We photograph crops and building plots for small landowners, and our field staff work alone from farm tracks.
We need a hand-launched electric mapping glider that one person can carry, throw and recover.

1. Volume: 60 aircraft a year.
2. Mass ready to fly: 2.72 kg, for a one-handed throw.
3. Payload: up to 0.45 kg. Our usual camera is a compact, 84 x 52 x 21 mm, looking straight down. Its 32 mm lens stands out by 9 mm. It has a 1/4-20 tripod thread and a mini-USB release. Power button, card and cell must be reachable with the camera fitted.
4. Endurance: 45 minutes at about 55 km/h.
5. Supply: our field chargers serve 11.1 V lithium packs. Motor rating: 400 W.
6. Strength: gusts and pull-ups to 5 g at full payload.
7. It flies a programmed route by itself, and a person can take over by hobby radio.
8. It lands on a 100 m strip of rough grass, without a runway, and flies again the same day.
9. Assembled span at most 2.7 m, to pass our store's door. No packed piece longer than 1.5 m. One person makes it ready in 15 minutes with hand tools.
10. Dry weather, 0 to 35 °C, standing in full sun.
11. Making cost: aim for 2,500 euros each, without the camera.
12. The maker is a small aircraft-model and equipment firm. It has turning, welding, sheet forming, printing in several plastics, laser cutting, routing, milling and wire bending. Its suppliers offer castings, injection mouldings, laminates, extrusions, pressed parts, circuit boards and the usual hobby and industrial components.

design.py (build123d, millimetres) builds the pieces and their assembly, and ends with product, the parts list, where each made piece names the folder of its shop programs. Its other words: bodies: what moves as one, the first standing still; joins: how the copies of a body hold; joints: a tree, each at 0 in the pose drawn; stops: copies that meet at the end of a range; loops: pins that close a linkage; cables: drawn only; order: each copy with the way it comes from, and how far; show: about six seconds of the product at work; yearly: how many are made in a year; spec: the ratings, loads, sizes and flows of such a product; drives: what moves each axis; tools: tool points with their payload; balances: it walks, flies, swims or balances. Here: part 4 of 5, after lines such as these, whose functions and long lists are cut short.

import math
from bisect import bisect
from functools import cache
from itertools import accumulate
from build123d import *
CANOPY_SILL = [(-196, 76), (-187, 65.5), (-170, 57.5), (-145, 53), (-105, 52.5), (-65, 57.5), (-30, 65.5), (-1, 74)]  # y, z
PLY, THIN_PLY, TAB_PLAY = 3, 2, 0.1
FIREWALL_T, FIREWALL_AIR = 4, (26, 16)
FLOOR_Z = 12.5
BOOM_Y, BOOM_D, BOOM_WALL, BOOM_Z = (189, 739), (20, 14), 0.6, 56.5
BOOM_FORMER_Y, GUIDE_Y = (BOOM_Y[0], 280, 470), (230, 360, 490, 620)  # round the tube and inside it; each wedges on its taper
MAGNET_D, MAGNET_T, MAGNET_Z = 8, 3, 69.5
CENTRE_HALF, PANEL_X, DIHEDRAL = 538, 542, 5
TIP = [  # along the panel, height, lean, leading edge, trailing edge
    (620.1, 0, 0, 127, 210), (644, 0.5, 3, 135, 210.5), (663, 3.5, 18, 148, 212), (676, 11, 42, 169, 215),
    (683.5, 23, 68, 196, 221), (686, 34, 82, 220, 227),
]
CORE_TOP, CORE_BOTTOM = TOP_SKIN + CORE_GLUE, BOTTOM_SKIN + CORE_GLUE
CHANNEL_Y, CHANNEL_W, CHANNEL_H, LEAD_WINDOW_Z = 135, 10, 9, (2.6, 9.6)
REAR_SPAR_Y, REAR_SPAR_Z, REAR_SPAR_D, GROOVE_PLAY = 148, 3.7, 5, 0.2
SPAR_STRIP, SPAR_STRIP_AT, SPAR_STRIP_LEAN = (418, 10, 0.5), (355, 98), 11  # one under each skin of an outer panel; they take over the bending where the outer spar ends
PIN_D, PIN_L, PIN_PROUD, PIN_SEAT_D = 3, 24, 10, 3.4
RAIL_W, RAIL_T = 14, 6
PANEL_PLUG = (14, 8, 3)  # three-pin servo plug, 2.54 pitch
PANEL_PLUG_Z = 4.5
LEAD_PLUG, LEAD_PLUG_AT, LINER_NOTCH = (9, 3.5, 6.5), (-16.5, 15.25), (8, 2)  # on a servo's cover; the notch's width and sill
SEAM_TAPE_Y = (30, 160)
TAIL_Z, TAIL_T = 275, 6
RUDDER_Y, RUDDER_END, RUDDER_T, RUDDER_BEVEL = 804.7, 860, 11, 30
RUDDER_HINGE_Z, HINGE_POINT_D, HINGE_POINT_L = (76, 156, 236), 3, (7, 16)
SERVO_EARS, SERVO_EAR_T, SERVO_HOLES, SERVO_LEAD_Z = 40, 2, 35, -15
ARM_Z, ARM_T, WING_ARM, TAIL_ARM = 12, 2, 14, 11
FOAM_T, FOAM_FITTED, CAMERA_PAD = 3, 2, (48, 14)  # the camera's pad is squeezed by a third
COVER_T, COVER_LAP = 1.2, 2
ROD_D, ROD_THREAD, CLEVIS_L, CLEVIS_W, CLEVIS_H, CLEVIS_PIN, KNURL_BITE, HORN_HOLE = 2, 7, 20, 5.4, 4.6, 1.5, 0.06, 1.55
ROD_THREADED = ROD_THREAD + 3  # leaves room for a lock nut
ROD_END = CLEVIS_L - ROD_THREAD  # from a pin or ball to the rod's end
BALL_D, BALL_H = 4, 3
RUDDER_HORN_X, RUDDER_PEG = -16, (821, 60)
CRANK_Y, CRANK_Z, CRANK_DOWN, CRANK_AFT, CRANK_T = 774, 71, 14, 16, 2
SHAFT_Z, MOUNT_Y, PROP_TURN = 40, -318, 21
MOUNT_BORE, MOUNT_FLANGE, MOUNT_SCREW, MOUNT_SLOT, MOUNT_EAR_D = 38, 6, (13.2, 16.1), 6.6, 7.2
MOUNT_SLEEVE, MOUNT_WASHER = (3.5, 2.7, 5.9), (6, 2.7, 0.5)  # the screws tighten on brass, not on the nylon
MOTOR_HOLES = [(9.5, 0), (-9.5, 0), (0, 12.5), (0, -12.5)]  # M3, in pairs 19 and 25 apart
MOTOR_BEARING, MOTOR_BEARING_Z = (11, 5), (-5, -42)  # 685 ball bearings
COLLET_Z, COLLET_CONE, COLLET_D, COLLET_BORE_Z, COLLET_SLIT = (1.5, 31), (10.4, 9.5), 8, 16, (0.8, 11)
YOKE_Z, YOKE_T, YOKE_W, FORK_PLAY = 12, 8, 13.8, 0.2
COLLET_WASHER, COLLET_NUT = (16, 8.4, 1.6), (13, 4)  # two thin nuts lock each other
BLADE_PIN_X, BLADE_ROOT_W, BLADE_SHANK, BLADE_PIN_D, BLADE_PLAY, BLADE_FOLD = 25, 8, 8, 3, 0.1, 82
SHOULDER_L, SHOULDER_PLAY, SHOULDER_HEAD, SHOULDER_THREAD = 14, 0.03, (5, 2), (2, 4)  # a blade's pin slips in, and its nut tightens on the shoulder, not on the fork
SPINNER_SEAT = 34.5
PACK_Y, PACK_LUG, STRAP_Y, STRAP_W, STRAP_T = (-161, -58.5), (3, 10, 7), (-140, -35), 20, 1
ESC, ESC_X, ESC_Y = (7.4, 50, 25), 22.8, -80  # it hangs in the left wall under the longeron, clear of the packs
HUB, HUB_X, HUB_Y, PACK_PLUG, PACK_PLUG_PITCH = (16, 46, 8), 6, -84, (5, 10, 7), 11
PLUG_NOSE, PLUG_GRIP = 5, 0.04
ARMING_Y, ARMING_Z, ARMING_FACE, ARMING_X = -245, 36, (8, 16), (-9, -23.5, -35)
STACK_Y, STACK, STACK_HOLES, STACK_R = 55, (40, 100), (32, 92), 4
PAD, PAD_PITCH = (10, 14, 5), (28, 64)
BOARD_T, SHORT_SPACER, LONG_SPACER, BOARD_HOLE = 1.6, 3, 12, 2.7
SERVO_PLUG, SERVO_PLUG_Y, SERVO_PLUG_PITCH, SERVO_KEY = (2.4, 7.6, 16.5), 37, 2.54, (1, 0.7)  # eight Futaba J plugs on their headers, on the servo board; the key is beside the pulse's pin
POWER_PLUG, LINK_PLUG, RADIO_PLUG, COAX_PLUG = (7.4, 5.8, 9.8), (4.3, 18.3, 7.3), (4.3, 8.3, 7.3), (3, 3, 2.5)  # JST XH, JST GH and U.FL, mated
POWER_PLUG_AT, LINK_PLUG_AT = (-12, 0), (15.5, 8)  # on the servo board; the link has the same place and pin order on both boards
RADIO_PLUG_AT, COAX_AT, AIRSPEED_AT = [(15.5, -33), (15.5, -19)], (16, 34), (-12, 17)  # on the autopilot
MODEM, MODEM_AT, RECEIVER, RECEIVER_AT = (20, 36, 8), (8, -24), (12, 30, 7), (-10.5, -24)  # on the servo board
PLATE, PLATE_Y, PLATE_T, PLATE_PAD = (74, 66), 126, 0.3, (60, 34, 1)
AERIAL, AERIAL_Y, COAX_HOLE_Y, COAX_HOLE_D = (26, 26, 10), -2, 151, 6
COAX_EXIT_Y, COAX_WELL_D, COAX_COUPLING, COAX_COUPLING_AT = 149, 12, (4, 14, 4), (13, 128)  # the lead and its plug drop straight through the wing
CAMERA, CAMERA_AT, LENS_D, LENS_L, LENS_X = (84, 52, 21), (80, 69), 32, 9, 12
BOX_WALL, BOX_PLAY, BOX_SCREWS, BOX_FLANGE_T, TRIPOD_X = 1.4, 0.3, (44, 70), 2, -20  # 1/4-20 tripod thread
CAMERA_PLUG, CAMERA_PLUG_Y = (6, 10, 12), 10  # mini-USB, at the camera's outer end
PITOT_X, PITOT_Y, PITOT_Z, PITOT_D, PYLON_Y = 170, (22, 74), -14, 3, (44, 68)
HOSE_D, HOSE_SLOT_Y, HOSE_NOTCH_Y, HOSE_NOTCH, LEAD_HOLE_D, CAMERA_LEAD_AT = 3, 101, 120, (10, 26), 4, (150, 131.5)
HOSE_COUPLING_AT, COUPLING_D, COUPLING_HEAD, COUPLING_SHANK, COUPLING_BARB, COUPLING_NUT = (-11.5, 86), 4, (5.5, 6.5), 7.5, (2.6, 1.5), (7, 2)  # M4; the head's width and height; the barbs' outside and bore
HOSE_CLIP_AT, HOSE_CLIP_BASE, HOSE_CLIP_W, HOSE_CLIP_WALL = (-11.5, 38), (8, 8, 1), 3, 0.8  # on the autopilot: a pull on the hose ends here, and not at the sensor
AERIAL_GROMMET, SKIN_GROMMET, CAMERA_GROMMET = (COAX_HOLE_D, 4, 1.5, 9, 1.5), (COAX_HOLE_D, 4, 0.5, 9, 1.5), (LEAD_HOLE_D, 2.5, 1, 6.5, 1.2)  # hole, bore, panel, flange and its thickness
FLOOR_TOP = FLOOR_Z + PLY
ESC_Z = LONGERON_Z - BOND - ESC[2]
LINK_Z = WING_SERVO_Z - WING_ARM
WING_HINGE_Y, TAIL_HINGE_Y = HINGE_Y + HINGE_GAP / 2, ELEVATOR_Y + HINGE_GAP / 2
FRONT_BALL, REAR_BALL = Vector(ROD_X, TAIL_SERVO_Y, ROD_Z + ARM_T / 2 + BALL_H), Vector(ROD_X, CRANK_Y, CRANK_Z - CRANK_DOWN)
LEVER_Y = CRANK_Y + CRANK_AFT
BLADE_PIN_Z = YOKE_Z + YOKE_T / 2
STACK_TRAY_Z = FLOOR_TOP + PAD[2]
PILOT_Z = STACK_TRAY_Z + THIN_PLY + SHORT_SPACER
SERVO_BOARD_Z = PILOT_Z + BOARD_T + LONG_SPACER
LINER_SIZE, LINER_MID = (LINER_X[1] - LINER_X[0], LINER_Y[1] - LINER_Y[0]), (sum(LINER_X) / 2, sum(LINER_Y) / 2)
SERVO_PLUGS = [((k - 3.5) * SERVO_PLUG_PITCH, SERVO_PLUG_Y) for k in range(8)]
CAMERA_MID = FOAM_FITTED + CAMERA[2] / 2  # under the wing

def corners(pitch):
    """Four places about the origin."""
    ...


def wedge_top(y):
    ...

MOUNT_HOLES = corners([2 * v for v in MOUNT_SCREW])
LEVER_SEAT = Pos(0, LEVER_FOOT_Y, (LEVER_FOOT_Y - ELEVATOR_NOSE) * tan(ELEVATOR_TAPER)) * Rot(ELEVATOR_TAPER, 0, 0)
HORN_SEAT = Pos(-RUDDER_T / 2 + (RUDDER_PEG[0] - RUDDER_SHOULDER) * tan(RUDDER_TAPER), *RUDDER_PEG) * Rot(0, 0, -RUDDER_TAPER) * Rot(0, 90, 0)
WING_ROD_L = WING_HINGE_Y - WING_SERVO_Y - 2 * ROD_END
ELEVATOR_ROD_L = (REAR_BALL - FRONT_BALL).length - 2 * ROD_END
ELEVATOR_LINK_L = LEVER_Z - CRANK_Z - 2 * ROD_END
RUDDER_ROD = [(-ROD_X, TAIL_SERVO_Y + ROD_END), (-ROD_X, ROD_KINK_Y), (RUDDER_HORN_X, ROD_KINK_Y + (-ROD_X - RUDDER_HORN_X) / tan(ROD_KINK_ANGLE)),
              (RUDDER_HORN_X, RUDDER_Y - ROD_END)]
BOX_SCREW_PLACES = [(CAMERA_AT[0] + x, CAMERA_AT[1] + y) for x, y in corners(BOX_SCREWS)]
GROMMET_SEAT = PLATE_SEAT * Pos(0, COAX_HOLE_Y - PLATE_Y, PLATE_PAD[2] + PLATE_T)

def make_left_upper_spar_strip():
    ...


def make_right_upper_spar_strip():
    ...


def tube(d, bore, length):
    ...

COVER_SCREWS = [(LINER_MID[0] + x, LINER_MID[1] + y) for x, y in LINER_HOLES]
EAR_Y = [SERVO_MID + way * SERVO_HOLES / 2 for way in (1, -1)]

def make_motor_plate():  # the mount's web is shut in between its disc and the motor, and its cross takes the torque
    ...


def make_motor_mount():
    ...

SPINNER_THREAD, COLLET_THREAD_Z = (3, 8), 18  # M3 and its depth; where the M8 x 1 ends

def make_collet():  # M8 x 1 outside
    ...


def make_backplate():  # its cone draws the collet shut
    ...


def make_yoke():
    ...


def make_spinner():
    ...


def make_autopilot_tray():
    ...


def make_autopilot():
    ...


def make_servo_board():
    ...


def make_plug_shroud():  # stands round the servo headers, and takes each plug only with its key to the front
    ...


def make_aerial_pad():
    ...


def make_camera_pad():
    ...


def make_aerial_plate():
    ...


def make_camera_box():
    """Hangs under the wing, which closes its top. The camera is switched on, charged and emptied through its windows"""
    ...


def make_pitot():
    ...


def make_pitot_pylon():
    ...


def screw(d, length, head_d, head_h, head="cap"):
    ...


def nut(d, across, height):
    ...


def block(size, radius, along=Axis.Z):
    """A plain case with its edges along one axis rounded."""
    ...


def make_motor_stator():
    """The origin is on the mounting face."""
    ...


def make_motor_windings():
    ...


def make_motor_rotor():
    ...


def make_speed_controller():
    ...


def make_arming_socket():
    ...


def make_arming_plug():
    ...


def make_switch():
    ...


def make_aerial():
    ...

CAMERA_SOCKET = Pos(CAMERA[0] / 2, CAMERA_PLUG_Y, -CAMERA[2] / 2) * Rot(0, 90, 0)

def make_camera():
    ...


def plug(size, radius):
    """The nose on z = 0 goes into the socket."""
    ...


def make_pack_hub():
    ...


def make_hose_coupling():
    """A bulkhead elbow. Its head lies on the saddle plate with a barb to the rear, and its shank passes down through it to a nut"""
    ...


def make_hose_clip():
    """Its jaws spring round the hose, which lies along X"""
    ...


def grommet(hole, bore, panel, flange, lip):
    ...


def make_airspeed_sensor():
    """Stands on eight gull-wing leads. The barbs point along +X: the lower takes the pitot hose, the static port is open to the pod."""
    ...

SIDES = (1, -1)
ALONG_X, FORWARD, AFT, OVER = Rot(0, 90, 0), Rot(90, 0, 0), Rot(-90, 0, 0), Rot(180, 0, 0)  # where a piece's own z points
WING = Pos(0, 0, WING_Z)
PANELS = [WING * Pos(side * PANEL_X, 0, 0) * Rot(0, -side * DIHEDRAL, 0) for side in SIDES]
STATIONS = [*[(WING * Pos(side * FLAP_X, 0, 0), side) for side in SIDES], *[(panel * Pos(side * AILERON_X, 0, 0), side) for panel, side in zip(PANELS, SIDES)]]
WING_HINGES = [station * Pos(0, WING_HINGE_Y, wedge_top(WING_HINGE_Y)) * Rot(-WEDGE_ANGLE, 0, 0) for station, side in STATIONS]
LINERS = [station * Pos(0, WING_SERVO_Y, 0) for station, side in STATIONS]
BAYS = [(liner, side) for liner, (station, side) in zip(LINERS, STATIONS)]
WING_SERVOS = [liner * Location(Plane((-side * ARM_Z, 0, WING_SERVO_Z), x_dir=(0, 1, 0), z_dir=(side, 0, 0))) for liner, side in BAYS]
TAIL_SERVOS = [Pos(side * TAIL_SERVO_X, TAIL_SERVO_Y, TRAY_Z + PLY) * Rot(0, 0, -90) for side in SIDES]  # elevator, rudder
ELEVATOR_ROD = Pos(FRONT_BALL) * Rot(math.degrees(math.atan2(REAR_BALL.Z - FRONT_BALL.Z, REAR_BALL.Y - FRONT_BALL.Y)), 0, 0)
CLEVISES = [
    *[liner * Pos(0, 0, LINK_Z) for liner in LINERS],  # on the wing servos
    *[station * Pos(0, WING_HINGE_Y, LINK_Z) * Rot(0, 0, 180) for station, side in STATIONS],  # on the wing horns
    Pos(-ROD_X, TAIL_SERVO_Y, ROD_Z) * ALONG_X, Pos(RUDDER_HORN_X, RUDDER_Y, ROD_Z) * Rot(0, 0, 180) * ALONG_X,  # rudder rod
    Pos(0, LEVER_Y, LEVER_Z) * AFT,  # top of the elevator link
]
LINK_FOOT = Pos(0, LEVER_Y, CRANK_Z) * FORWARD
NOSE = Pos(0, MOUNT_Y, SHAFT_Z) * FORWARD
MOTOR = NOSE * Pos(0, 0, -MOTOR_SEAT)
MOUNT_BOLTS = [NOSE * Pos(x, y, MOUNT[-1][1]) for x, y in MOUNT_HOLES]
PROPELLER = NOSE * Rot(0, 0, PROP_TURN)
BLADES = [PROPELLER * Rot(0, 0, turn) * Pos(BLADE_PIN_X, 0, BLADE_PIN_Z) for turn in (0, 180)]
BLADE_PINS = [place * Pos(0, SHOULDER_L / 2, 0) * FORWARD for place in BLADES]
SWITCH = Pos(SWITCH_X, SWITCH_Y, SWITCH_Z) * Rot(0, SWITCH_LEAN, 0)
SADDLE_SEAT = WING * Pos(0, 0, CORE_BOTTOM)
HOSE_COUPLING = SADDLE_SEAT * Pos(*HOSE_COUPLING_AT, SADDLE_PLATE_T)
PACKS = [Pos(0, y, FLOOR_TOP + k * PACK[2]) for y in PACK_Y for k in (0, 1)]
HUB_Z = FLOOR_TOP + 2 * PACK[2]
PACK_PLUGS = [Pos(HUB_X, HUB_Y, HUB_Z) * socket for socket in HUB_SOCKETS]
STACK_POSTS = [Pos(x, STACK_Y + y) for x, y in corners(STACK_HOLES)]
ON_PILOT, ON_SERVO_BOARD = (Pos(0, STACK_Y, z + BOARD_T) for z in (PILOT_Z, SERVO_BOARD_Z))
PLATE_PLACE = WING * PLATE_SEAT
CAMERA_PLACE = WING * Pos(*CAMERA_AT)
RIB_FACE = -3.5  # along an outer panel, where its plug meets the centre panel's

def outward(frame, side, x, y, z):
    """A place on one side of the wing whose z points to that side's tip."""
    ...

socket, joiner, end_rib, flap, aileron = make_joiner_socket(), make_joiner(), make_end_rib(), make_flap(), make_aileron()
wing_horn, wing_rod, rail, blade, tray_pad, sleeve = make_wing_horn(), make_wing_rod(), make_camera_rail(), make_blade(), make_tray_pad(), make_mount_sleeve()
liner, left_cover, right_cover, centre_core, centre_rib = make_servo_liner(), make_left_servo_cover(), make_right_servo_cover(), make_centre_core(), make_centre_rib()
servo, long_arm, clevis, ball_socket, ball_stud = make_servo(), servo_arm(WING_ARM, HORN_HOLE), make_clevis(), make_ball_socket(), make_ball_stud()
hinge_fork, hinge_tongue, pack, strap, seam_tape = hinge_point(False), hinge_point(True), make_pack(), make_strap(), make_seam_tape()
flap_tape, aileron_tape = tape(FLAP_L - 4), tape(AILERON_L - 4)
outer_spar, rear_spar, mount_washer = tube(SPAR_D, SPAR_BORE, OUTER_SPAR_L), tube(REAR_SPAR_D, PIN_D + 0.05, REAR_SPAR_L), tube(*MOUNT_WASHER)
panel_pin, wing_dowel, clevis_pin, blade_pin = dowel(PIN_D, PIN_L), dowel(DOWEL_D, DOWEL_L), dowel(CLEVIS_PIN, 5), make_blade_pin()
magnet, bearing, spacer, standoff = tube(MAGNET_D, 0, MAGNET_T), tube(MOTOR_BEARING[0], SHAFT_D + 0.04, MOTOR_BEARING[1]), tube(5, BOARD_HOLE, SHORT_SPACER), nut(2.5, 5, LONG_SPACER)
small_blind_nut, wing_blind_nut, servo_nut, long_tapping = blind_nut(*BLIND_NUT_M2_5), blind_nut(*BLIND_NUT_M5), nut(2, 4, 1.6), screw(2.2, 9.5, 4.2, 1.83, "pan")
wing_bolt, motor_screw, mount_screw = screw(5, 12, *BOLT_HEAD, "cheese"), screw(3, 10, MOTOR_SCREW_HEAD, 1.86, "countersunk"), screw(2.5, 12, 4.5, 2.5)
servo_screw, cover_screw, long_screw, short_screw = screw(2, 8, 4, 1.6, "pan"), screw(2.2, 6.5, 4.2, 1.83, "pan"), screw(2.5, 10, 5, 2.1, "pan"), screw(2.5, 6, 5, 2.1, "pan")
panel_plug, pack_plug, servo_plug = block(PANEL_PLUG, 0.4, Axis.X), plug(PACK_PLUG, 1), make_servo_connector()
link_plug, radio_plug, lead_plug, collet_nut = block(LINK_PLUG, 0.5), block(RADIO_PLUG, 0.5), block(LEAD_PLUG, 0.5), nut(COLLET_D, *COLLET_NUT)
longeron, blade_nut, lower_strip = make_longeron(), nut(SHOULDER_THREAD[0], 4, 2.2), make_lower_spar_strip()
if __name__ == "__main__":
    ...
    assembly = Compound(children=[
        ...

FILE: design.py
        *[outward(panel, side, PLY, REAR_SPAR_Y, REAR_SPAR_Z) * rear_spar for panel, side in zip(PANELS, SIDES)],  # Rear spar
        *[panel * Pos(side * SPAR_STRIP_AT[0], SPAR_STRIP_AT[1], CORE_BOTTOM) * Rot(0, 0, side * SPAR_STRIP_LEAN) * lower_strip for panel, side in zip(PANELS, SIDES)],  # Lower spar strip
        PANELS[0] * make_left_upper_spar_strip(),  # Left upper spar strip-1
        PANELS[1] * make_right_upper_spar_strip(),  # Right upper spar strip-1
        *[outward(panel, side, x, REAR_SPAR_Y, REAR_SPAR_Z) * panel_pin for x in (RIB_FACE - PIN_PROUD, TIP[0][0] + PIN_PROUD - PIN_L) for panel, side in zip(PANELS, SIDES)],  # Panel pin

        *[panel * Pos(side * (RIB_FACE - PANEL_PLUG[0] / 2), CHANNEL_Y, PANEL_PLUG_Z - PANEL_PLUG[2] / 2) * panel_plug for panel, side in zip(PANELS, SIDES)],  # Panel socket
        *[panel * Pos(side * (RIB_FACE + PANEL_PLUG[0] / 2), CHANNEL_Y, PANEL_PLUG_Z - PANEL_PLUG[2] / 2) * panel_plug for panel, side in zip(PANELS, SIDES)],  # Panel plug
        *[WING * Pos(side * PANEL_X, sum(SEAM_TAPE_Y) / 2, 0) * Rot(0, 0, 90 - side * 90) * seam_tape for side in SIDES],  # Seam tape

        *[station * flap for station, side in STATIONS[:2]],  # Flap
        *[station * aileron for station, side in STATIONS[2:]],  # Aileron
        *[hinge * flap_tape for hinge in WING_HINGES[:2]],  # Flap tape
        *[hinge * aileron_tape for hinge in WING_HINGES[2:]],  # Aileron tape
        *[station * wing_horn for station, side in STATIONS],  # Wing horn
        *[place * Pos(0, ROD_END, 0) * wing_rod for place in CLEVISES[:4]],  # Wing rod
        *[place * Pos(side * LINER_MID[0], LINER_MID[1]) * liner for place, side in BAYS],  # Servo liner
        *[place * left_cover for place in LINERS[::2]],  # Left servo cover
        *[place * right_cover for place in LINERS[1::2]],  # Right servo cover
        *[place * Pos(side * LEAD_PLUG_AT[0], LEAD_PLUG_AT[1]) * lead_plug for place, side in BAYS],  # Lead connector
        *[place * servo for place in WING_SERVOS],  # Wing servo
        *[place * Rot(0, 0, 90 + side * 90) * long_arm for place, (station, side) in zip(WING_SERVOS, STATIONS)],  # Wing servo arm
        *[place * Pos(y, 0, SERVO_EAR_T) * cover_screw for place in WING_SERVOS for y in EAR_Y],  # Ear screw
        *[place * Pos(side * x, y, -COVER_T) * OVER * cover_screw for place, side in BAYS for x, y in COVER_SCREWS],  # Cover screw

        NOSE * make_motor_mount(),  # Motor mount-1
        NOSE * make_motor_plate(),  # Motor plate-1
        *[place * sleeve for place in MOUNT_BOLTS],  # Mount sleeve
        *[place * Pos(0, 0, MOUNT_FLANGE) * mount_washer for place in MOUNT_BOLTS],  # Mount washer
        *[place * Pos(0, 0, MOUNT_FLANGE + MOUNT_WASHER[2]) * mount_screw for place in MOUNT_BOLTS],  # Mount screw
        MOTOR * make_motor_stator(),  # Motor base-1
        MOTOR * make_motor_windings(),  # Motor windings-1
        *[MOTOR * Pos(0, 0, z) * bearing for z in MOTOR_BEARING_Z],  # Motor bearing
        MOTOR * make_motor_rotor(),  # Motor rotor-1
        *[NOSE * Pos(x, y, 0) * motor_screw for x, y in MOTOR_HOLES],  # Motor screw
        PROPELLER * make_collet(),  # Collet-1
        PROPELLER * make_backplate(),  # Backplate-1
        PROPELLER * Pos(0, 0, BLADE_PIN_Z) * make_yoke(),  # Yoke-1
        PROPELLER * Pos(0, 0, YOKE_Z + YOKE_T) * tube(*COLLET_WASHER),  # Collet washer-1
        *[PROPELLER * Pos(0, 0, YOKE_Z + YOKE_T + COLLET_WASHER[2] + k * COLLET_NUT[1]) * collet_nut for k in (0, 1)],  # Collet nut
        PROPELLER * make_spinner(),  # Spinner-1
        PROPELLER * Pos(0, 0, SPINNER_SEAT) * screw(3, 8, 5.5, 3),  # Spinner screw-1
        *[place * blade for place in BLADES],  # Blade
        *[place * blade_pin for place in BLADE_PINS],  # Blade pin
        *[place * OVER * blade_nut for place in BLADE_PINS],  # Blade nut

        *[place * pack for place in PACKS],  # Pack
        *[Pos(0, y, FLOOR_Z) * strap for y in STRAP_Y],  # Strap
        Pos(HUB_X, HUB_Y, HUB_Z) * make_pack_hub(),  # Pack hub-1
        *[place * pack_plug for place in PACK_PLUGS],  # Pack plug
        Pos(ESC_X, ESC_Y, ESC_Z) * make_speed_controller(),  # Speed controller-1
        Pos(0, ARMING_Y, ARMING_Z) * make_arming_socket(),  # Arming socket-1
        Pos(0, ARMING_Y, ARMING_Z) * make_arming_plug(),  # Arming plug-1
        SWITCH * make_switch(),  # Avionics switch-1

        *[Pos(x, STACK_Y + y, FLOOR_TOP) * tray_pad for x, y in corners(PAD_PITCH)],  # Tray pad
        Pos(0, STACK_Y, STACK_TRAY_Z) * make_autopilot_tray(),  # Autopilot tray-1
        Pos(0, STACK_Y, PILOT_Z) * make_autopilot(),  # Autopilot-1
        Pos(0, STACK_Y, SERVO_BOARD_Z) * make_servo_board(),  # Servo board-1
        *[post * Pos(0, 0, PILOT_Z - SHORT_SPACER) * spacer for post in STACK_POSTS],  # Spacer
        *[post * Pos(0, 0, PILOT_Z + BOARD_T) * standoff for post in STACK_POSTS],  # Standoff
        *[post * Pos(0, 0, STACK_TRAY_Z) * OVER * long_screw for post in STACK_POSTS],  # Tray screw
        *[post * Pos(0, 0, SERVO_BOARD_Z + BOARD_T) * short_screw for post in STACK_POSTS],  # Board screw
        ON_SERVO_BOARD * Pos(0, SERVO_PLUG_Y) * make_plug_shroud(),  # Plug shroud-1
        *[ON_SERVO_BOARD * Pos(*at) * servo_plug for at in SERVO_PLUGS],  # Servo connector
        ON_SERVO_BOARD * Pos(*POWER_PLUG_AT) * block(POWER_PLUG, 0.5),  # Power connector-1
        *[place * Pos(*LINK_PLUG_AT) * link_plug for place in (ON_SERVO_BOARD, ON_PILOT)],  # Link connector
        *[ON_PILOT * Pos(*at) * radio_plug for at in RADIO_PLUG_AT],  # Radio connector
        ON_PILOT * Pos(*COAX_AT) * block(COAX_PLUG, 0.5),  # Aerial connector-1
        ON_PILOT * Pos(*AIRSPEED_AT) * make_airspeed_sensor(),  # Airspeed sensor-1
        ON_PILOT * Pos(*HOSE_CLIP_AT) * make_hose_clip(),  # Hose clip-1
        ON_SERVO_BOARD * Pos(*MODEM_AT) * block(MODEM, 1.5),  # Modem-1
        ON_SERVO_BOARD * Pos(*RECEIVER_AT) * block(RECEIVER, 1.5),  # Receiver-1

        PLATE_PLACE * make_aerial_pad(),  # Aerial pad-1
        PLATE_PLACE * Pos(0, 0, PLATE_PAD[2]) * make_aerial_plate(),  # Aerial plate-1
        PLATE_PLACE * Pos(0, AERIAL_Y, PLATE_PAD[2] + PLATE_T) * make_aerial(),  # GPS aerial-1
        WING * GROMMET_SEAT * grommet(*AERIAL_GROMMET),  # Aerial grommet-1
        WING * Pos(0, COAX_EXIT_Y) * OVER * grommet(*SKIN_GROMMET),  # Skin grommet-1
        WING * Pos(*COAX_COUPLING_AT) * OVER * block(COAX_COUPLING, 1, Axis.Y),  # Aerial coupling-1
        HOSE_COUPLING * make_hose_coupling(),  # Hose coupling-1
        SADDLE_SEAT * Pos(*HOSE_COUPLING_AT) * OVER * Rot(0, 0, 30) * nut(COUPLING_D, *COUPLING_NUT),  # Coupling nut-1
        WING * Pos(*CAMERA_LEAD_AT) * OVER * grommet(*CAMERA_GROMMET),  # Camera grommet-1
        *[WING * Pos(CAMERA_AT[0], y, CORE_BOTTOM) * rail for x, y in BOX_SCREW_PLACES[::2]],  # Camera rail
        *[WING * Pos(x, y, CORE_BOTTOM + RAIL_T) * small_blind_nut for x, y in BOX_SCREW_PLACES],  # Rail nut
        CAMERA_PLACE * Pos(0, 0, -FOAM_T) * make_camera_pad(),  # Camera pad-1
        CAMERA_PLACE * Pos(0, 0, -FOAM_FITTED) * make_camera(),  # Camera-1
        CAMERA_PLACE * Pos(0, 0, -FOAM_FITTED) * CAMERA_SOCKET * plug(CAMERA_PLUG, 1.5),  # Camera plug-1
        CAMERA_PLACE * make_camera_box(),  # Camera box-1
        CAMERA_PLACE * Pos(TRIPOD_X, CAMERA[1] / 2 + BOX_PLAY + BOX_WALL, -CAMERA_MID) * AFT * screw(6.35, 6.35, 11.1, 3.3, "button"),  # Camera screw-1
        *[WING * Pos(x, y, -BOX_FLANGE_T) * OVER * long_screw for x, y in BOX_SCREW_PLACES],  # Box screw
        WING * Pos(PITOT_X, sum(PYLON_Y) / 2, 0) * make_pitot_pylon(),  # Pitot pylon-1
        WING * Pos(PITOT_X, PITOT_Y[0], PITOT_Z) * AFT * make_pitot(),  # Pitot-1
    ])


# ---------------------------------------------------------------- Product

def point(place, *at):
    return [round(v, 3) for v in (place * Pos(*at) if at else place).position]


def heading(place, *along):
    return [round(v, 5) for v in (place * Pos(*along)).position - place.position]


def copies(name, *numbers):
    """copies("Pin", 3) is Pin-3; copies("Pin", 1, 4) is Pin-1 to Pin-4."""
    return [f"{name}-{k}" for k in range(numbers[0], numbers[-1] + 1)]


def thread(male, d, pitch, start, end):
    return {"male": male, "d": d, "pitch": pitch, "from": list(start), "to": list(end)}


def rod_threads(length):
    return [thread(True, ROD_D, 0.4, (0, y, 0), (0, y + ROD_THREADED, 0)) for y in (0, length - ROD_THREADED)]


def made(material, finish, *names, **more):
    return {name: {"folder": name.lower().replace(" ", "_"), "material": material, "finish": finish, **more} for name in names}


def bought(sold_as, material, finish, grams, *names, **more):
    return {name: {"bought": sold_as, "material": material, "finish": finish, "grams": grams, **more} for name in names}


def standard(sold_as, *names, **more):
    return {name: {"bought": sold_as, **more} for name in names}


def join(how, copy, *others):
    return [[copy, other, how] for other in others]


def put(names, way=None, travel=40, **more):
    return {"put": names if isinstance(names, list) else [names], **({"from": list(way), "travel": travel} if way else {}), **more}


def group(name, steps, way=None, travel=40, **more):
    return [{"group": name, "steps": steps}, put("@" + name, way, travel, **more)]


UP, DOWN, FRONT, REAR, LEFT, RIGHT = (0, 0, 1), (0, 0, -1), (0, -1, 0), (0, 1, 0), (1, 0, 0), (-1, 0, 0)
HALVES = ["Fuselage left-1", "Fuselage right-1"]
GUIDES = [f"{n} rod guide-1" for n in ("First", "Second", "Third", "Fourth")]
BOOM_FORMERS = [f"{n} boom former-1" for n in ("First", "Second", "Third")]
FORMERS = ["Floor bearer-1", "Main former-1", "Mid former-1", "Rear former-1"]
CENTRE_SKINS = ["Centre top skin-1", "Centre bottom skin-1"]
SURFACES = [  # joint, copy, tape, the skins it hangs on, core, cover, range with the trailing edge up as plus
    ("left flap", "Flap-1", "Flap tape-1", "Centre", "Centre core-1", "Left servo cover-1", [-35, 0]),
    ("right flap", "Flap-2", "Flap tape-2", "Centre", "Centre core-2", "Right servo cover-1", [-35, 0]),
    ("left aileron", "Aileron-1", "Aileron tape-1", "Left", "Left core-1", "Left servo cover-2", [-12, 20]),
    ("right aileron", "Aileron-2", "Aileron tape-2", "Right", "Right core-1", "Right servo cover-2", [-12, 20]),
]
MOTOR_NAME = "brushless outrunner motor 35 x 48, 1200 KV, 3S 12.6 V 32 A 400 W, shaft 5"
SERVO_NAME = "mini servo 12 mm, metal gears, ball bearing, 5 V 0.6 A, 0.35 N m, 60 deg in 0.15 s, "
SERVO_TORQUE, SERVO_SPEED = (0.25, 0.35), 400  # rated and peak, at the servo
CARBON = ("carbon fibre", "black plastic")
END_THREAD = [thread(False, ROD_D, 0.4, (0, CLEVIS_L, 0), (0, ROD_END - 1.5, 0))]

pieces = {
    **made("ABS", "white plastic", "Fuselage left", "Fuselage right", *[f"{panel} {face} skin" for panel in ("Centre", "Left", "Right") for face in ("top", "bottom")]),
    **made("PETG", "#1f5fae plastic", "Canopy"),
    **made("plywood", "plywood", "Canopy rib", "Canopy tongue", "Keel", "Longeron", "Pack stop", "Arming seat", "Floor", "Servo tray", "Wing nut plate",
           *[name[:-2] for name in FORMERS + BOOM_FORMERS + GUIDES], "Fin post", "Centre rib", "Saddle plate", "Camera rail", "Autopilot tray"),
    **made("foam", "#cfe0ee foam", "Middle core", "Centre core", "Left core", "Right core"),
    **made("foam", "dark grey foam", "Tray pad", "Aerial pad", "Camera pad", "Stop pad"),
    **made("cedar", "white paint", "Tailplane", "Elevator", "Rudder"),
    **made("balsa", "white paint", "Flap", "Aileron"),
    **made("cedar", "cedar", "Centre nose strip", "Inner nose strip", "Outer nose strip"),
    **made("beech", "beech", "Dowel block", "Bolt block"),
    **made("PA12", "white plastic", "Fin top block", "Crank bracket", "Crank hatch", "Elevator lever", "Lever plate", "Wing horn", "End rib", "Left root rib", "Right root rib",
           "Left tip", "Right tip", "Servo liner", "Left servo cover", "Right servo cover", "Plug shroud", "Camera box", "Pitot pylon"),
    **made("PA12", "grey plastic", "Air scoop"),
    **made("PA12", "black plastic", "Motor mount", "Rudder horn"),
    **made("acetal (POM)", "white plastic", "Spinner"),
    **made("aluminium 6061-T6", "aluminium", "Backplate", "Joiner"),
    **made("aluminium 6061-T6", "aluminium", "Bellcrank", threads=[thread(False, ROD_D, 0.4, (0, -CRANK_DOWN, 0), (0, -CRANK_DOWN, CRANK_T))]),
    **made("aluminium 6061-T6", "aluminium", "Firewall", threads=[thread(False, 2.5, 0.45, (x, SHAFT_Z + y, FIREWALL_T), (x, SHAFT_Z + y, 0)) for x, y in MOUNT_HOLES]),
    **made("aluminium 6061-T6", "black anodised", "Motor plate"),
    **made("aluminium 7075-T6", "black anodised", "Yoke"),
    **made("aluminium 7075-T6", "aluminium", "Collet", threads=[thread(True, COLLET_D, 1, (0, 0, COLLET_Z[1]), (0, 0, COLLET_THREAD_Z)),
                                                                 thread(False, 3, 0.5, (0, 0, COLLET_Z[1]), (0, 0, COLLET_Z[1] - SPINNER_THREAD[1]))]),
    **made("brass C260", "brass", "Joiner socket", "Pitot", "Mount sleeve"),
    **made("copper", "copper", "Aerial plate"),
    **made("stainless steel 304", "stainless steel", "Wing rod", threads=rod_threads(WING_ROD_L)),
    **made("stainless steel 304", "stainless steel", "Elevator rod", threads=rod_threads(ELEVATOR_ROD_L)),
    **made("stainless steel 304", "stainless steel", "Elevator link", threads=rod_threads(ELEVATOR_LINK_L)),
    **made("stainless spring steel 301", "stainless steel", "Rudder rod",  # its joggle bears the stalled servo
           threads=[thread(True, ROD_D, 0.4, (x, y, 0), (x, y + way * ROD_THREADED, 0)) for (x, y), way in ((RUDDER_ROD[0], 1), (RUDDER_ROD[-1], -1))]),
    **made("FR4", "green", "Autopilot", "Servo board"),
    **made("stainless steel 303", "stainless steel", "Crank pin"),

    **bought(MOTOR_NAME, "aluminium", "black anodised", 26, "Motor base", threads=[thread(False, 3, 0.5, (x, y, 0), (x, y, -7)) for x, y in MOTOR_HOLES]),
    **bought(MOTOR_NAME, "copper on silicon steel", "copper", 66, "Motor windings"),
    **bought(MOTOR_NAME, "bearing steel", "steel", 2, "Motor bearing"),
    **bought(MOTOR_NAME, "aluminium and steel", "aluminium", 54, "Motor rotor"),
    **bought("folding propeller blade 8 x 6, reverse rotation, carbon-filled nylon, root 8, pin 3, balanced pair, 18,000 rpm", "PA6-CF30", "black plastic", 3, "Blade"),
    **bought("shoulder screw 3 x 14, M2 x 4, 12.9", "alloy steel 12.9", "blackened steel", 1.1, "Blade pin",
             threads=[thread(True, SHOULDER_THREAD[0], 0.4, (0, 0, 0), (0, 0, -SHOULDER_THREAD[1]))]),
    **bought(SERVO_NAME + "14 mm arm", "PA6-GF30", "black plastic", 18, "Wing servo"),
    **bought(SERVO_NAME + "14 mm arm", "PA6-GF30", "white plastic", 1, "Wing servo arm"),
    **bought(SERVO_NAME + "11 mm arm", "PA6-GF30", "black plastic", 18, "Rudder servo"),
    **bought(SERVO_NAME + "11 mm arm", "PA6-GF30", "white plastic", 1, "Rudder servo arm"),
    **bought(SERVO_NAME + "11 mm arm tapped M2", "PA6-GF30", "black plastic", 18, "Elevator servo"),
    **bought(SERVO_NAME + "11 mm arm tapped M2", "aluminium", "aluminium", 1, "Elevator servo arm",
             threads=[thread(False, ROD_D, 0.4, (0, TAIL_ARM, ARM_Z + ARM_T / 2), (0, TAIL_ARM, ARM_Z - ARM_T / 2))]),
    **bought("clevis M2 for a 1.5 mm pin, nylon", "PA6", "black plastic", 0.4, "Clevis", threads=END_THREAD),
    **bought("clevis M2 for a 1.5 mm spring pin, nylon", "PA6", "black plastic", 0.4, "Link clevis", threads=END_THREAD),
    **bought("folding spring pin 1.5 with its clip, for an M2 clevis", "spring steel", "zinc steel", 0.2, "Spring pin", flexible=True),
    **bought("sintered bronze bush 3 x 6 x 6", "sintered bronze SINT-A50, oil-soaked", "bronze, brass-coloured", 0.84, "Crank bush"),
    **bought("clevis pin 1.5 x 5, knurled at its ends", "stainless steel 303", "stainless steel", 0.07, "Clevis pin"),  # its knurl is drawn plain
    **bought("ball link M2, 4 mm ball", "PA6", "black plastic", 0.3, "Ball socket", threads=END_THREAD),
    **bought("ball link M2, 4 mm ball", "brass", "brass", 0.4, "Ball stud", threads=[thread(True, ROD_D, 0.4, (0, 0, -BALL_H), (0, 0, -BALL_H - ARM_T))]),
    **bought("pinned hinge point 3 mm, nylon", "PA6", "white plastic", 0.1, "Hinge fork", "Hinge tongue"),
    **bought("hinge tape 19 mm, self-adhesive", "PET", "white plastic", 1, "Flap tape", "Aileron tape", "Elevator tape", flexible=True),
    **bought("wing tape 19 mm, self-adhesive", "PVC", "white plastic", 0.3, "Seam tape", flexible=True),
    **bought("carbon tube 13 x 11 x 1070", *CARBON, 60, "Centre spar"),
    **bought("carbon tube 13 x 11 x 260", *CARBON, 14.5, "Outer spar"),
    **bought("carbon tube 5 x 3 x 617", *CARBON, 11.8, "Rear spar"),
    **bought("carbon strip 10 x 0.5 x 418", *CARBON, 3.3, "Lower spar strip", "Left upper spar strip", "Right upper spar strip"),
    **bought("tapered carbon tail boom 20 to 14, wall 0.6, 550 long", *CARBON, 26.4, "Boom tube"),

    **bought("lithium-polymer pack 3S 11.1 V 2100 mAh, with protection board and thermistor", "lithium polymer", "#3a3f8f plastic", 155, "Pack"),
    **bought("hook-and-loop battery strap 20 x 200, rubber-faced", "fabric", "black fabric", 2.5, "Strap", flexible=True),
    **bought("parallel hub 4 x XT30, 60 A, with a 15 A fuse for each pack and a 5 A fused outlet", "FR4", "black plastic", 9, "Pack hub"),
    **bought("XT30 plug, 15 A", "PA6", "yellow plastic", 1, "Pack plug"),
    **bought("brushless speed controller 50 A, 3S, opto-coupled input, with brake and finned heat sink", "FR4 and aluminium", "aluminium", 41, "Speed controller"),
    **bought("arming switch XT60, 60 A, socket and loop plug", "PA6", "black plastic", 4, "Arming socket", "Arming plug"),
    **bought("miniature slide switch 3 A 30 V DC, cut-out 13.5 x 8.5", "PA6", "black plastic", 2, "Avionics switch"),
    **bought("16-pin wing connector 3 A, flanged socket", "PA6", "green plastic", 1.5, "Saddle socket"),
    **bought("16-pin wing connector 3 A, plug", "PA6", "green plastic", 1.2, "Saddle plug"),
    **bought("three-pin servo connector 2.54, 3 A, socket", "PA6", "black plastic", 0.4, "Panel socket"),
    **bought("three-pin servo connector 2.54, 3 A, plug", "PA6", "black plastic", 0.4, "Panel plug"),
    # A socket or header that comes with its plug is drawn mated, in one piece
    **bought("three-pin wire connector 1.25, 1 A, socket with its keyed plug", "PA6", "white plastic", 0.2, "Lead connector"),
    **bought("three-pin servo header 2.54 with its keyed Futaba J plug, 3 A", "PA6", "black plastic", 0.5, "Servo connector"),
    **bought("JST XH header with its plug, 2 pins, 3 A", "PA6", "white plastic", 0.5, "Power connector"),
    **bought("JST GH header with its plug, 12 pins, 1 A", "PA6", "white plastic", 0.5, "Link connector"),
    **bought("JST GH header with its plug, 4 pins, 1 A", "PA6", "white plastic", 0.2, "Radio connector"),
    **bought("U.FL coaxial socket with its plug", "brass", "gold", 0.1, "Aerial connector"),
    **bought("MMCX in-line socket with its straight plug, sleeved", "brass", "black plastic", 0.9, "Aerial coupling"),
    **bought("mini-USB plug of the camera's release lead", "PVC", "black plastic", 1.5, "Camera plug"),
    **bought("barbed bulkhead elbow M4 for a 2 mm hose, nylon", "PA6", "white plastic", 0.3, "Hose coupling",
             threads=[thread(True, COUPLING_D, 0.7, (0, 0, 0), (0, 0, -COUPLING_SHANK))]),
    **bought("self-adhesive clip for a 3 mm hose, nylon", "PA6", "white plastic", 0.1, "Hose clip"),
    **bought("rubber grommet for a 6 mm hole, 6 x 4, 1.5 mm panel", "rubber", "black rubber", 0.21, "Aerial grommet", flexible=True),
    **bought("rubber grommet for a 6 mm hole, 6 x 4, 0.5 mm panel", "rubber", "black rubber", 0.19, "Skin grommet", flexible=True),
    **bought("rubber edge strip for a 4 mm panel, 28 long", "rubber", "black rubber", 0.16, "Lead guard", flexible=True),
    **bought("rubber grommet for a 4 mm hole, 4 x 2.5, 1 mm panel", "rubber", "black rubber", 0.1, "Camera grommet", flexible=True),
    **bought("differential pressure sensor MPXV7002DP, 2 kPa, 5 V", "PPS-GF40", "black plastic", 2, "Airspeed sensor"),
    **bought("radio modem 900 MHz 100 mW, 5 V, with wire aerial", "FR4", "#2c5f9e plastic", 12, "Modem"),  # the wire aerials lie along the pod and are not drawn
    **bought("radio-control receiver 2.4 GHz, 5 V, serial output, with wire aerial", "ABS", "grey plastic", 5, "Receiver"),
    **bought("active GPS patch aerial 3.3 V, 26 x 26", "ABS", "black plastic", 18, "GPS aerial"),
    **bought("compact camera, 5 megapixels, with its own cell and a remote release", "aluminium", "aluminium", 120, "Camera",
             threads=[thread(False, 6.35, 1.27, *[(TRIPOD_X, CAMERA[1] / 2 - depth, -CAMERA[2] / 2) for depth in (0, 6.5)])]),

    **bought("tee nut M5 x 7, four prongs, steel", "mild steel", "zinc steel", 2.6, "Wing blind nut", threads=[thread(False, 5, 0.8, (0, 0, 1.2), (0, 0, -5.8))]),
    **bought("tee nut M2.5 x 4.4, four prongs, steel", "mild steel", "zinc steel", 0.3, "Rail nut", threads=[thread(False, 2.5, 0.45, (0, 0, 0.6), (0, 0, -3.8))]),
    **bought("nylon slotted cheese-head screw M5 x 12, ISO 1207", "PA6", "white plastic", 0.5, "Wing bolt", threads=[thread(True, 5, 0.8, (0, 0, 0), (0, 0, -12))]),
    **bought("button-head screw 1/4-20 x 1/4", "stainless steel 304", "stainless steel", 3, "Camera screw", threads=[thread(True, 6.35, 1.27, (0, 0, 0), (0, 0, -6.35))]),
    **bought("hexagon standoff M2.5 x 12, female-female, 5 across flats, brass", "brass", "brass", 1.83, "Standoff",
             threads=[thread(False, 2.5, 0.45, (0, 0, z), (0, 0, LONG_SPACER / 2)) for z in (0, LONG_SPACER)]),
    **bought("round spacer M2.5 x 3, bore 2.7, outside 5, nylon", "PA6", "white plastic", 0.05, "Spacer"),
    **bought("aluminium round spacer M4 x 5, plain, outside 8", "aluminium", "aluminium", 0.48, "Tail bush"),
    **bought("large or penny washer M4, 16 x 1.2, zinc steel", "mild steel", "white paint", 1.76, "Tail washer"),
    # Screws in metal threads at the motor, the spinner, the ball studs, the servos and the boards go in with threadlocker
    **standard("ISO7045 M2.5x10", "Tray screw", "Box screw"), **standard("ISO7045 M2.5x6", "Board screw"), **standard("ISO7045 M2x8", "Servo screw", "Socket screw"),
    **standard("ISO4032 M2", "Servo nut", "Lock nut", "Socket nut"), **standard("TAPPING 2.2x6.5", "Cover screw", "Ear screw"), **standard("TAPPING 2.2x9.5", "Lever screw", "Hatch screw"),
    **standard("ISO4762 M2.5x12", "Mount screw"), **standard("ISO7089 M2.5", "Mount washer"), **standard("ISO10642 M3x10", "Motor screw"), **standard("ISO4762 M3x8", "Spinner screw"),
    **standard("ISO4035 M8x1", "Collet nut"), **standard("ISO7089 M8", "Collet washer"), **standard("ISO7380 M4x14", "Tail screw", finish="stainless steel"), **standard("INSERT M4x8", "Tail insert"),
    **standard("ISO2338 3x12", "Tail pin"), **standard("ISO10511 M2", "Blade nut"), **standard("ISO4035 M4", "Coupling nut"),
    **standard("ISO2338 3x24", "Panel pin"), **standard("ISO2338 4x50", "Wing dowel"), **standard("MAGNET 8x3", "Magnet"),
}


def link(rod, *ends):
    return [rod, *[f"{name}-{k}" for k in ends for name in ("Clevis", "Clevis pin", "Lock nut")]]


bodies = {
    "airframe": HALVES,
    "propeller": ["Motor rotor-1", "Collet-1", "Backplate-1", "Yoke-1", "Collet washer-1", *copies("Collet nut", 1, 2), "Spinner-1", "Spinner screw-1",
                  *copies("Blade pin", 1, 2), *copies("Blade nut", 1, 2)],
    "first blade": ["Blade-1"], "second blade": ["Blade-2"],
    "rudder": ["Rudder-1", "Rudder horn-1", *copies("Hinge tongue", 1, 3)], "rudder servo": ["Rudder servo arm-1"], "rudder rod": link("Rudder rod-1", 9, 10),
    "elevator": ["Elevator-1", "Elevator lever-1", "Lever plate-1", *copies("Lever screw", 1, 2)],
    "elevator servo": ["Elevator servo arm-1", "Ball stud-1"], "elevator rod": ["Elevator rod-1", *copies("Ball socket", 1, 2), *copies("Lock nut", 13, 14)],
    "bellcrank": ["Bellcrank-1", "Crank bush-1", "Ball stud-2"], "elevator link": [*link("Elevator link-1", 11), "Link clevis-1", "Spring pin-1", "Lock nut-12"],
}


def hinge(name, on, at, axis, **more):
    return {"name": name, "type": "hinge", "on": on, "moves": name, "at": list(at), "axis": list(axis), **more}


def servo_drive(joint, case, arm, ratio):
    """ratio: the horn's radius over the arm's."""
    return {"joint": joint, "by": [case, arm], "rated": round(SERVO_TORQUE[0] * ratio, 2), "peak": round(SERVO_TORQUE[1] * ratio, 2), "speed": round(SERVO_SPEED / ratio)}


BLADE_BODIES = ("first blade", "second blade")
joints = [
    hinge("propeller", "airframe", point(NOSE), REAR),  # the blades pull when it turns anticlockwise, seen from the tail
    *[hinge(name, "propeller", point(place), heading(place, 0, 1, 0), range=[0, BLADE_FOLD], holds_by="load") for name, place in zip(BLADE_BODIES, BLADES)],
    hinge("rudder", "airframe", (0, RUDDER_Y, RUDDER_HINGE_Z[1]), UP, range=[-25, 25]),
    hinge("rudder servo", "airframe", point(TAIL_SERVOS[1], 0, 0, ARM_Z), UP),
    hinge("rudder rod", "rudder servo", point(CLEVISES[8]), UP),
    hinge("elevator", "airframe", (0, TAIL_HINGE_Y, TAIL_Z + TAIL_T), LEFT, range=[-15, 15], flexes="Elevator tape-1"),
    hinge("elevator servo", "airframe", point(TAIL_SERVOS[0], 0, 0, ARM_Z), UP),
    {"name": "elevator rod", "type": "ball", "on": "elevator servo", "moves": "elevator rod", "at": list(FRONT_BALL), "axis": list(UP)},
    hinge("bellcrank", "airframe", (0, CRANK_Y, CRANK_Z), LEFT),
    hinge("elevator link", "bellcrank", point(LINK_FOOT), LEFT),
]
loops = [
    {"between": ["rudder rod", "rudder"], "at": point(CLEVISES[9]), "axis": list(UP)},
    {"between": ["elevator rod", "bellcrank"], "type": "ball", "at": list(REAR_BALL), "axis": list(LEFT)},
    {"between": ["elevator link", "elevator"], "at": point(CLEVISES[10]), "axis": list(LEFT)},
]
drives = [
    {"joint": "propeller", "by": ["Motor windings-1", "Motor rotor-1"], "rated": 0.2, "peak": 0.23, "speed": 79800},  # at 27 and 31 A; 13,300 rpm on full packs
    servo_drive("rudder", "Rudder servo-1", "Rudder servo arm-1", -RUDDER_HORN_X / TAIL_ARM),
    servo_drive("elevator", "Elevator servo-1", "Elevator servo arm-1", (TAIL_HINGE_Y - LEVER_Y) / CRANK_AFT * CRANK_DOWN / TAIL_ARM),
]
joins = [
    *join("glue", *HALVES),
    *[pair for name in ["Keel-1", "Firewall-1", *FORMERS, *BOOM_FORMERS, "Fin post-1", "Fin top block-1", "Crank bracket-1", "Air scoop-1"] for pair in join("glue", name, *HALVES)],
    *join("glue", "Keel-1", "Firewall-1", "Floor-1", *FORMERS, BOOM_FORMERS[0], "Pack stop-1"), *join("glue", "Pack stop-1", "Stop pad-1"), *join("glue", "Firewall-1", "Lead guard-1"),
    *join("glue", "Floor-1", *FORMERS[:3], *copies("Tray pad", 1, 4)),
    *join("glue", "Servo tray-1", "Mid former-1", "Rear former-1", *copies("Servo nut", 1, 4)), *join("glue", "Wing nut plate-1", "Rear former-1", BOOM_FORMERS[0], *HALVES),
    *join("glue", "Boom tube-1", *BOOM_FORMERS, *GUIDES, "Crank bracket-1"),
    *join("glue", "Canopy-1", "Canopy rib-1", "Canopy tongue-1"),
    *join("glue", "Magnet-1", "Main former-1"), *join("glue", "Magnet-2", "Canopy rib-1"), *join("magnet", "Magnet-1", "Magnet-2"),
    *join("glue", "Fin top block-1", "Tail pin-1"), *join("glue", "Tailplane-1", "Tail bush-1", "Tail washer-1"), *join("glue", "Crank bracket-1", "Crank pin-1", "Fin post-1"),
    *join("glue", "Fin post-1", *copies("Hinge fork", 1, 3)), *join("glue", "Rudder-1", "Rudder horn-1", *copies("Hinge tongue", 1, 3)),
    *join("glue", "Elevator tape-1", "Tailplane-1", "Elevator-1"), *join("press", "Bellcrank-1", "Crank bush-1"), *join("clamp", "Spring pin-1", "Link clevis-1"),
    *[[f"Clevis-{k}", f"Clevis pin-{k}", "press"] for k in range(1, len(CLEVISES) + 1)],
    *join("glue", "Middle core-1", *CENTRE_SKINS, "Centre spar-1", "Saddle plate-1"), *join("glue", "Centre core-1", *copies("Camera rail", 1, 2)),
    *join("glue", "Centre top skin-1", "Centre bottom skin-1", "Bolt block-1", "Aerial pad-1"),
    *join("glue", "Centre bottom skin-1", "Dowel block-1", "Bolt block-1", *copies("Camera rail", 1, 2), "Saddle plate-1",
          "Camera grommet-1", "Camera pad-1", "Pitot pylon-1", *copies("Seam tape", 1, 2)),
    *join("glue", "Dowel block-1", *copies("Wing dowel", 1, 2)), *join("glue", "Centre spar-1", *copies("Joiner socket", 1, 2)), *join("glue", "Motor mount-1", "Motor plate-1", *copies("Mount sleeve", 1, 4)),
    *join("glue", "Saddle plate-1", "Hose coupling-1", *copies("Socket nut", 1, 2)), *join("glue", "Aerial plate-1", "Aerial pad-1", "GPS aerial-1"), *join("glue", "Pitot-1", "Pitot pylon-1"),
    *join("glue", "Fuselage right-1", "Arming socket-1", "Avionics switch-1"), *join("glue", "Arming seat-1", "Firewall-1", "Arming socket-1"),
    *join("glue", "Autopilot tray-1", *copies("Tray pad", 1, 4), *copies("Tray screw", 1, 4)), *join("glue", "Servo board-1", "Plug shroud-1"), *join("glue", "Autopilot-1", "Hose clip-1"),
    *join("glue", "Speed controller-1", "Fuselage left-1", "Longeron-1"),  # a bead of silicone round its heat sink and along its top

    *join("solder", "Servo board-1", *copies("Servo connector", 1, 8), "Power connector-1", "Link connector-1"),
    *join("solder", "Autopilot-1", "Link connector-2", *copies("Radio connector", 1, 2), "Aerial connector-1", "Airspeed sensor-1"),
    # The nuts draw the slit cone into the backplate, which shuts it on the shaft
    *join("clamp", "Collet-1", "Motor rotor-1"),
    # Tee nuts are driven in and hold by their prongs, and the insert is melted in
    *join("press", "Wing nut plate-1", *copies("Wing blind nut", 1, 2)),
    *join("press", "Camera rail-1", *copies("Rail nut", 1, 2)), *join("press", "Camera rail-2", *copies("Rail nut", 3, 4)), *join("press", "Fin top block-1", "Tail insert-1"),
    # Plugs go in and out by hand, and hold by their contacts' springs
    *join("press", "Saddle plug-1", "Saddle socket-1"), *join("press", "Pack hub-1", *copies("Pack plug", 1, 4)), *join("press", "Camera plug-1", "Camera-1"),
    # These lie on hook-and-loop tape and peel off; the hub swings out to the left on its leads when the packs are changed
    *join("glue", "Pack hub-1", "Pack-4"), *join("glue", "Centre bottom skin-1", "Aerial coupling-1"), *join("glue", "Servo board-1", "Modem-1", "Receiver-1"),
    # The straps close on themselves by hook and loop
    *join("tie", "Strap-1", "Floor-1", *copies("Pack", 1, 2)), *join("tie", "Strap-2", "Floor-1", *copies("Pack", 3, 4)),
]
for k, name in enumerate(("Left", "Right"), 1):
    joins += [
        *join("glue", f"Longeron-{k}", HALVES[k - 1], "Firewall-1", "Main former-1", "Mid former-1"),
        *join("glue", f"Centre rib-{k}", "Centre top skin-1", "Centre spar-1", "Dowel block-1", "Bolt block-1", "Middle core-1", "Saddle plate-1"),
        *join("glue", f"Centre core-{k}", *CENTRE_SKINS, "Centre spar-1", f"Centre rib-{k}", f"End rib-{k}"), *join("glue", f"Centre nose strip-{k}", f"Centre core-{k}", *CENTRE_SKINS),
        *[pair for run in ("Inner", "Outer") for pair in join("glue", f"{run} nose strip-{k}", f"{name} core-1", f"{name} top skin-1", f"{name} bottom skin-1")],
        *join("glue", f"{name} core-1", f"{name} top skin-1", f"{name} bottom skin-1", f"{name} root rib-1", f"{name} tip-1", f"Outer spar-{k}", f"Rear spar-{k}"),
        *join("glue", f"{name} upper spar strip-1", f"{name} core-1", f"{name} top skin-1"), *join("glue", f"Lower spar strip-{k}", f"{name} core-1", f"{name} bottom skin-1"),
        *join("glue", f"{name} top skin-1", f"{name} bottom skin-1"), *join("glue", f"Joiner socket-{k + 2}", f"Outer spar-{k}", f"{name} root rib-1"),
        *join("glue", f"Rear spar-{k}", f"Panel pin-{k}", f"Panel pin-{k + 2}"), *join("glue", f"{name} tip-1", f"Panel pin-{k + 2}"),
        *join("glue", f"End rib-{k}", f"Joiner socket-{k}", f"Panel socket-{k}"), *join("glue", f"Joiner-{k}", f"Joiner socket-{k}"),
        *join("glue", f"{name} root rib-1", f"Panel plug-{k}", f"Seam tape-{k}"),
    ]
for k, (name, copy, strip, panel, foam, cover, travel) in enumerate(SURFACES, 1):
    axis = heading(STATIONS[k - 1][0], 1, 0, 0)
    bodies.update({name: [copy, f"Wing horn-{k}"], name + " servo": [f"Wing servo arm-{k}"], name + " rod": link(f"Wing rod-{k}", k, k + 4)})
    joints += [hinge(name, "airframe", point(WING_HINGES[k - 1]), axis, range=travel, flexes=strip),
               hinge(name + " servo", "airframe", point(WING_SERVOS[k - 1], 0, 0, ARM_Z), axis),
               hinge(name + " rod", name + " servo", point(CLEVISES[k - 1]), axis)]
    loops.append({"between": [name + " rod", name], "at": point(CLEVISES[k + 3]), "axis": axis})
    drives.append(servo_drive(name, f"Wing servo-{k}", f"Wing servo arm-{k}", (wedge_top(WING_HINGE_Y) - LINK_Z) / WING_ARM))
    joins += [*join("glue", strip, f"{panel} top skin-1", copy), *join("glue", copy, f"Wing horn-{k}"), *join("glue", f"Servo liner-{k}", foam, f"{panel} bottom skin-1"),
              *join("glue", f"Lead connector-{k}", cover)]


def rod_end(k, way):
    return [put(f"Lock nut-{k}", way), put(f"Clevis-{k}", way)]


def surface_steps(k):
    """Fits a flap or aileron with its servo and rod."""
    name, copy, strip, panel, foam, cover, travel = SURFACES[k - 1]
    station, side = STATIONS[k - 1]
    above, below, across, tipward = (heading(station, *way) for way in (UP, DOWN, LEFT, (side, 0, 0)))
    return [
        put(f"Servo liner-{k}", below), *group(name, [put(copy), put(f"Wing horn-{k}", below)], REAR, 60), put(strip, above),
        *group(name + " cover", [
            put(cover),
            *group(name + " servo", [put([f"Wing servo-{k}", f"Wing servo arm-{k}"]), *group(name + " rod", [put(f"Wing rod-{k}"), *rod_end(k, FRONT), *rod_end(k + 4, REAR)], below),
                                     put(f"Clevis pin-{k}", tipward, 10)], above),
            put(copies("Ear screw", 2 * k - 1, 2 * k), tipward), put(f"Lead connector-{k}", above)], below),
        put(copies("Cover screw", 4 * k - 3, 4 * k), below), put(f"Clevis pin-{k + 4}", across, 10),
    ]


def panel_steps(k):
    """Builds an outer panel and slides it onto its joiner."""
    name, side = ("Left", "Right")[k - 1], SIDES[k - 1]
    above, below, tipward, rootward = (heading(PANELS[k - 1], *way) for way in (UP, DOWN, (side, 0, 0), (-side, 0, 0)))
    return [put(f"Joiner-{k}", (side, 0, 0), 110), *group(name.lower() + " panel", [
        put(f"{name} core-1"), put([f"Outer spar-{k}", f"Rear spar-{k}"], below), put(f"{name} root rib-1", rootward), put(f"Joiner socket-{k + 2}", rootward, 110),
        put([f"Panel pin-{k}", f"Panel plug-{k}"], rootward), put(f"Panel pin-{k + 2}", tipward), put([f"Inner nose strip-{k}", f"Outer nose strip-{k}"], FRONT),
        put(f"Lower spar strip-{k}", below), put(f"{name} upper spar strip-1", above),
        put(f"{name} bottom skin-1", below), put(f"{name} top skin-1", above), put(f"{name} tip-1", tipward), *surface_steps(k + 2),
    ], tipward, 120), put(f"Seam tape-{k}", DOWN)]


ALONG_ROD = heading(ELEVATOR_ROD, 0, 1, 0)
order = [
    put("Floor-1"), put("Floor bearer-1", DOWN), *group("main former", [put("Main former-1"), put("Magnet-1", FRONT)], REAR, 130), put("Mid former-1", REAR),
    *group("tail servos", [put("Servo tray-1"), put(["Elevator servo-1", "Elevator servo arm-1"], UP), put(["Rudder servo-1", "Rudder servo arm-1"], UP),
                           put(copies("Servo screw", 1, 4), UP), put(copies("Servo nut", 1, 4), DOWN)], REAR),
    put("Rear former-1", REAR), put("Keel-1", path=[[0, 0, -14], [0, -25, 0], [0, 0, -70]]), put("Pack stop-1", LEFT), put("Stop pad-1", LEFT),
    *group("firewall", [put("Firewall-1"), put("Arming seat-1", REAR), put("Lead guard-1", LEFT)], FRONT),
    put("Longeron-1", LEFT), put("Longeron-2", RIGHT),
    *group("boom", [
        put("Boom tube-1"), *[put(name, FRONT, y - BOOM_Y[0] + 10) for name, y in zip(GUIDES[::-1], GUIDE_Y[::-1])],
        *[put(name, REAR, BOOM_Y[1] - y + 10) for name, y in zip(BOOM_FORMERS, BOOM_FORMER_Y)], put("Crank bracket-1", REAR),
        *group("elevator rod", [put("Elevator rod-1"), put("Lock nut-14", ALONG_ROD), put(["Ball socket-2", "Ball stud-2"], ALONG_ROD),
                                *group("bellcrank", [put("Bellcrank-1"), put("Crank bush-1", RIGHT)], RIGHT)], ALONG_ROD, 700),
        put("Crank pin-1", LEFT), *[put(names, [-v for v in ALONG_ROD]) for names in ("Lock nut-13", ["Ball socket-1", "Ball stud-1"])],
    ], UP, 80),
    # The rudder's rod can't turn in the bracket: nut and clevis are screwed onto it with the servo's arm off, and the pin goes in last
    put("Rudder rod-1", REAR, 700), *[put(name, FRONT, 25, aside={"Rudder servo arm-1": [0, 0, 15]}) for name in ("Lock nut-9", "Clevis-9")], put("Clevis pin-9", UP),
    put("Fin post-1", REAR),
    *group("nut plate", [put("Wing nut plate-1"), put(copies("Wing blind nut", 1, 2), DOWN)], UP),
    put(HALVES[0], LEFT, 60), *group("top block", [put("Fin top block-1"), put(["Tail insert-1", "Tail pin-1"], UP)], RIGHT), put(HALVES[1], RIGHT, 60),
    put("Air scoop-1", UP), *rod_end(10, REAR),
    *group("rudder", [put("Rudder-1"), *[put([f"Hinge fork-{k}", f"Hinge tongue-{k}"], FRONT) for k in (1, 2, 3)], put("Rudder horn-1", heading(HORN_SEAT, 0, 0, -1))], REAR),
    put("Clevis pin-10", UP, 10),
    *group("tailplane", [
        put("Tailplane-1"), put("Tail bush-1", DOWN), put("Tail washer-1", UP),
        *group("elevator", [put("Elevator-1"), put("Elevator lever-1", heading(LEVER_SEAT, *DOWN)), put("Lever plate-1", UP), put(copies("Lever screw", 1, 2), heading(LEVER_SEAT, *DOWN))], REAR, 60),
        put("Elevator tape-1", UP), *group("elevator link", [put("Elevator link-1"), *rod_end(11, UP), put("Lock nut-12", DOWN), put("Link clevis-1", DOWN)], DOWN), put("Clevis pin-11", LEFT),
    ], UP, 230),
    put("Tail screw-1", UP), put("Spring pin-1", LEFT, 20), put("Crank hatch-1", LEFT), put(copies("Hatch screw", 1, 2), LEFT),
    *group("motor", [put("Motor mount-1"), put(copies("Mount sleeve", 1, 4), REAR), put("Motor plate-1", FRONT),
                     put(["Motor base-1", "Motor windings-1", *copies("Motor bearing", 1, 2), "Motor rotor-1"], REAR, 90), put(copies("Motor screw", 1, 4), FRONT)], FRONT),
    put(copies("Mount washer", 1, 4), FRONT, 80), put(copies("Mount screw", 1, 4), FRONT, 80), put(["Arming socket-1", "Arming plug-1"], RIGHT),
    put("Speed controller-1", path=[[-14, 0, 0], [0, 0, 80]]),
    put(copies("Tray pad", 1, 4), UP, 80),
    *group("avionics", [
        put("Autopilot tray-1"), put(copies("Tray screw", 1, 4), DOWN), put(copies("Spacer", 1, 4), UP),
        *group("autopilot", [put("Autopilot-1"), put(["Link connector-2", *copies("Radio connector", 1, 2), "Aerial connector-1", "Airspeed sensor-1", "Hose clip-1"], UP)], UP),
        put(copies("Standoff", 1, 4), UP),
        *group("servo board", [put("Servo board-1"), put("Plug shroud-1", UP), *[put(name, UP) for name in [*copies("Servo connector", 1, 8), "Power connector-1", "Link connector-1"]],
                               put(["Modem-1", "Receiver-1"], UP)], UP),
        put(copies("Board screw", 1, 4), UP)], UP, 80),
    put("Avionics switch-1", heading(SWITCH, *RIGHT)),
    *group("centre panel", [
        put("Centre rib-1"), put(["Dowel block-1", "Bolt block-1"], RIGHT), put("Middle core-1", RIGHT), put("Centre rib-2", RIGHT), put("Centre spar-1", LEFT, CENTRE_HALF + 40),
        put(copies("Centre core", 1, 2), UP), put(copies("Centre nose strip", 1, 2), FRONT), put("Joiner socket-1", LEFT, 110), put("Joiner socket-2", RIGHT, 110),
        put("End rib-1", LEFT), put("End rib-2", RIGHT), put("Panel socket-1", heading(PANELS[0], *LEFT)), put("Panel socket-2", heading(PANELS[1], *RIGHT)),
        *[step for k in (1, 2) for step in group(f"camera rail {k}", [put(f"Camera rail-{k}"), put(copies("Rail nut", 2 * k - 1, 2 * k), UP)], DOWN)],
        *group("saddle plate", [put("Saddle plate-1"), put(["Hose coupling-1", *copies("Socket nut", 1, 2)], UP)], DOWN),
        *group("bottom skin", [put("Centre bottom skin-1"), put(["Camera grommet-1", "Skin grommet-1"], DOWN)], DOWN),
        put(["Coupling nut-1", "Saddle socket-1"], DOWN), put(copies("Socket screw", 1, 2), DOWN),
        put("Centre top skin-1", UP), put(copies("Wing dowel", 1, 2), FRONT, 60), *surface_steps(1), *surface_steps(2),
        put("Aerial pad-1", UP), put("Aerial plate-1", UP), put("Aerial grommet-1", heading(PLATE_PLACE, *UP)), put("GPS aerial-1", UP),
        put(["Aerial coupling-1", "Pitot pylon-1", "Camera pad-1", "Saddle plug-1"], DOWN), put("Pitot-1", FRONT, 60),
        *group("camera", [put("Camera box-1"), put("Camera-1", UP), put("Camera screw-1", REAR)], DOWN), put(copies("Box screw", 1, 4), DOWN), put("Camera plug-1", LEFT, 10),
    ], path=[[0, 8, 0], [0, 0, 100]]),
    put(copies("Wing bolt", 1, 2), UP), *panel_steps(1), *panel_steps(2),
    put("Collet-1", FRONT), put("Backplate-1", FRONT),
    *group("blades", [put("Yoke-1"), *[put(f"{name}-{k}", heading(place, *way)) for k, place in enumerate(BLADES, 1)
                                       for name, way in (("Blade", LEFT), ("Blade pin", FRONT), ("Blade nut", REAR))]], FRONT),
    put("Collet washer-1", FRONT), put("Collet nut-1", FRONT), put("Collet nut-2", FRONT), put("Spinner-1", FRONT, 50), put("Spinner screw-1", FRONT),
    *[put(name, path=[[0, 60, 0], [0, 0, 100]]) for name in copies("Pack", 1, 2)], put("Strap-1", in_place="wound"),
    *[put(name, UP, 100) for name in copies("Pack", 3, 4)], put("Strap-2", in_place="wound"), put("Pack hub-1", UP), put(copies("Pack plug", 1, 4), path=[[-PLUG_NOSE - 0.5, 0, 0], [0, 0, 40]]),
    *group("canopy", [put("Canopy-1"), put(["Canopy rib-1", "Canopy tongue-1"], DOWN), put("Magnet-2", FRONT, 10)],
           turn={"at": [0, CANOPY_SILL[0][0], MAGNET_Z + 4], "axis": list(LEFT), "angle": 10}, path=[[0, 12, 2.6], [0, 0, 60]]),
]
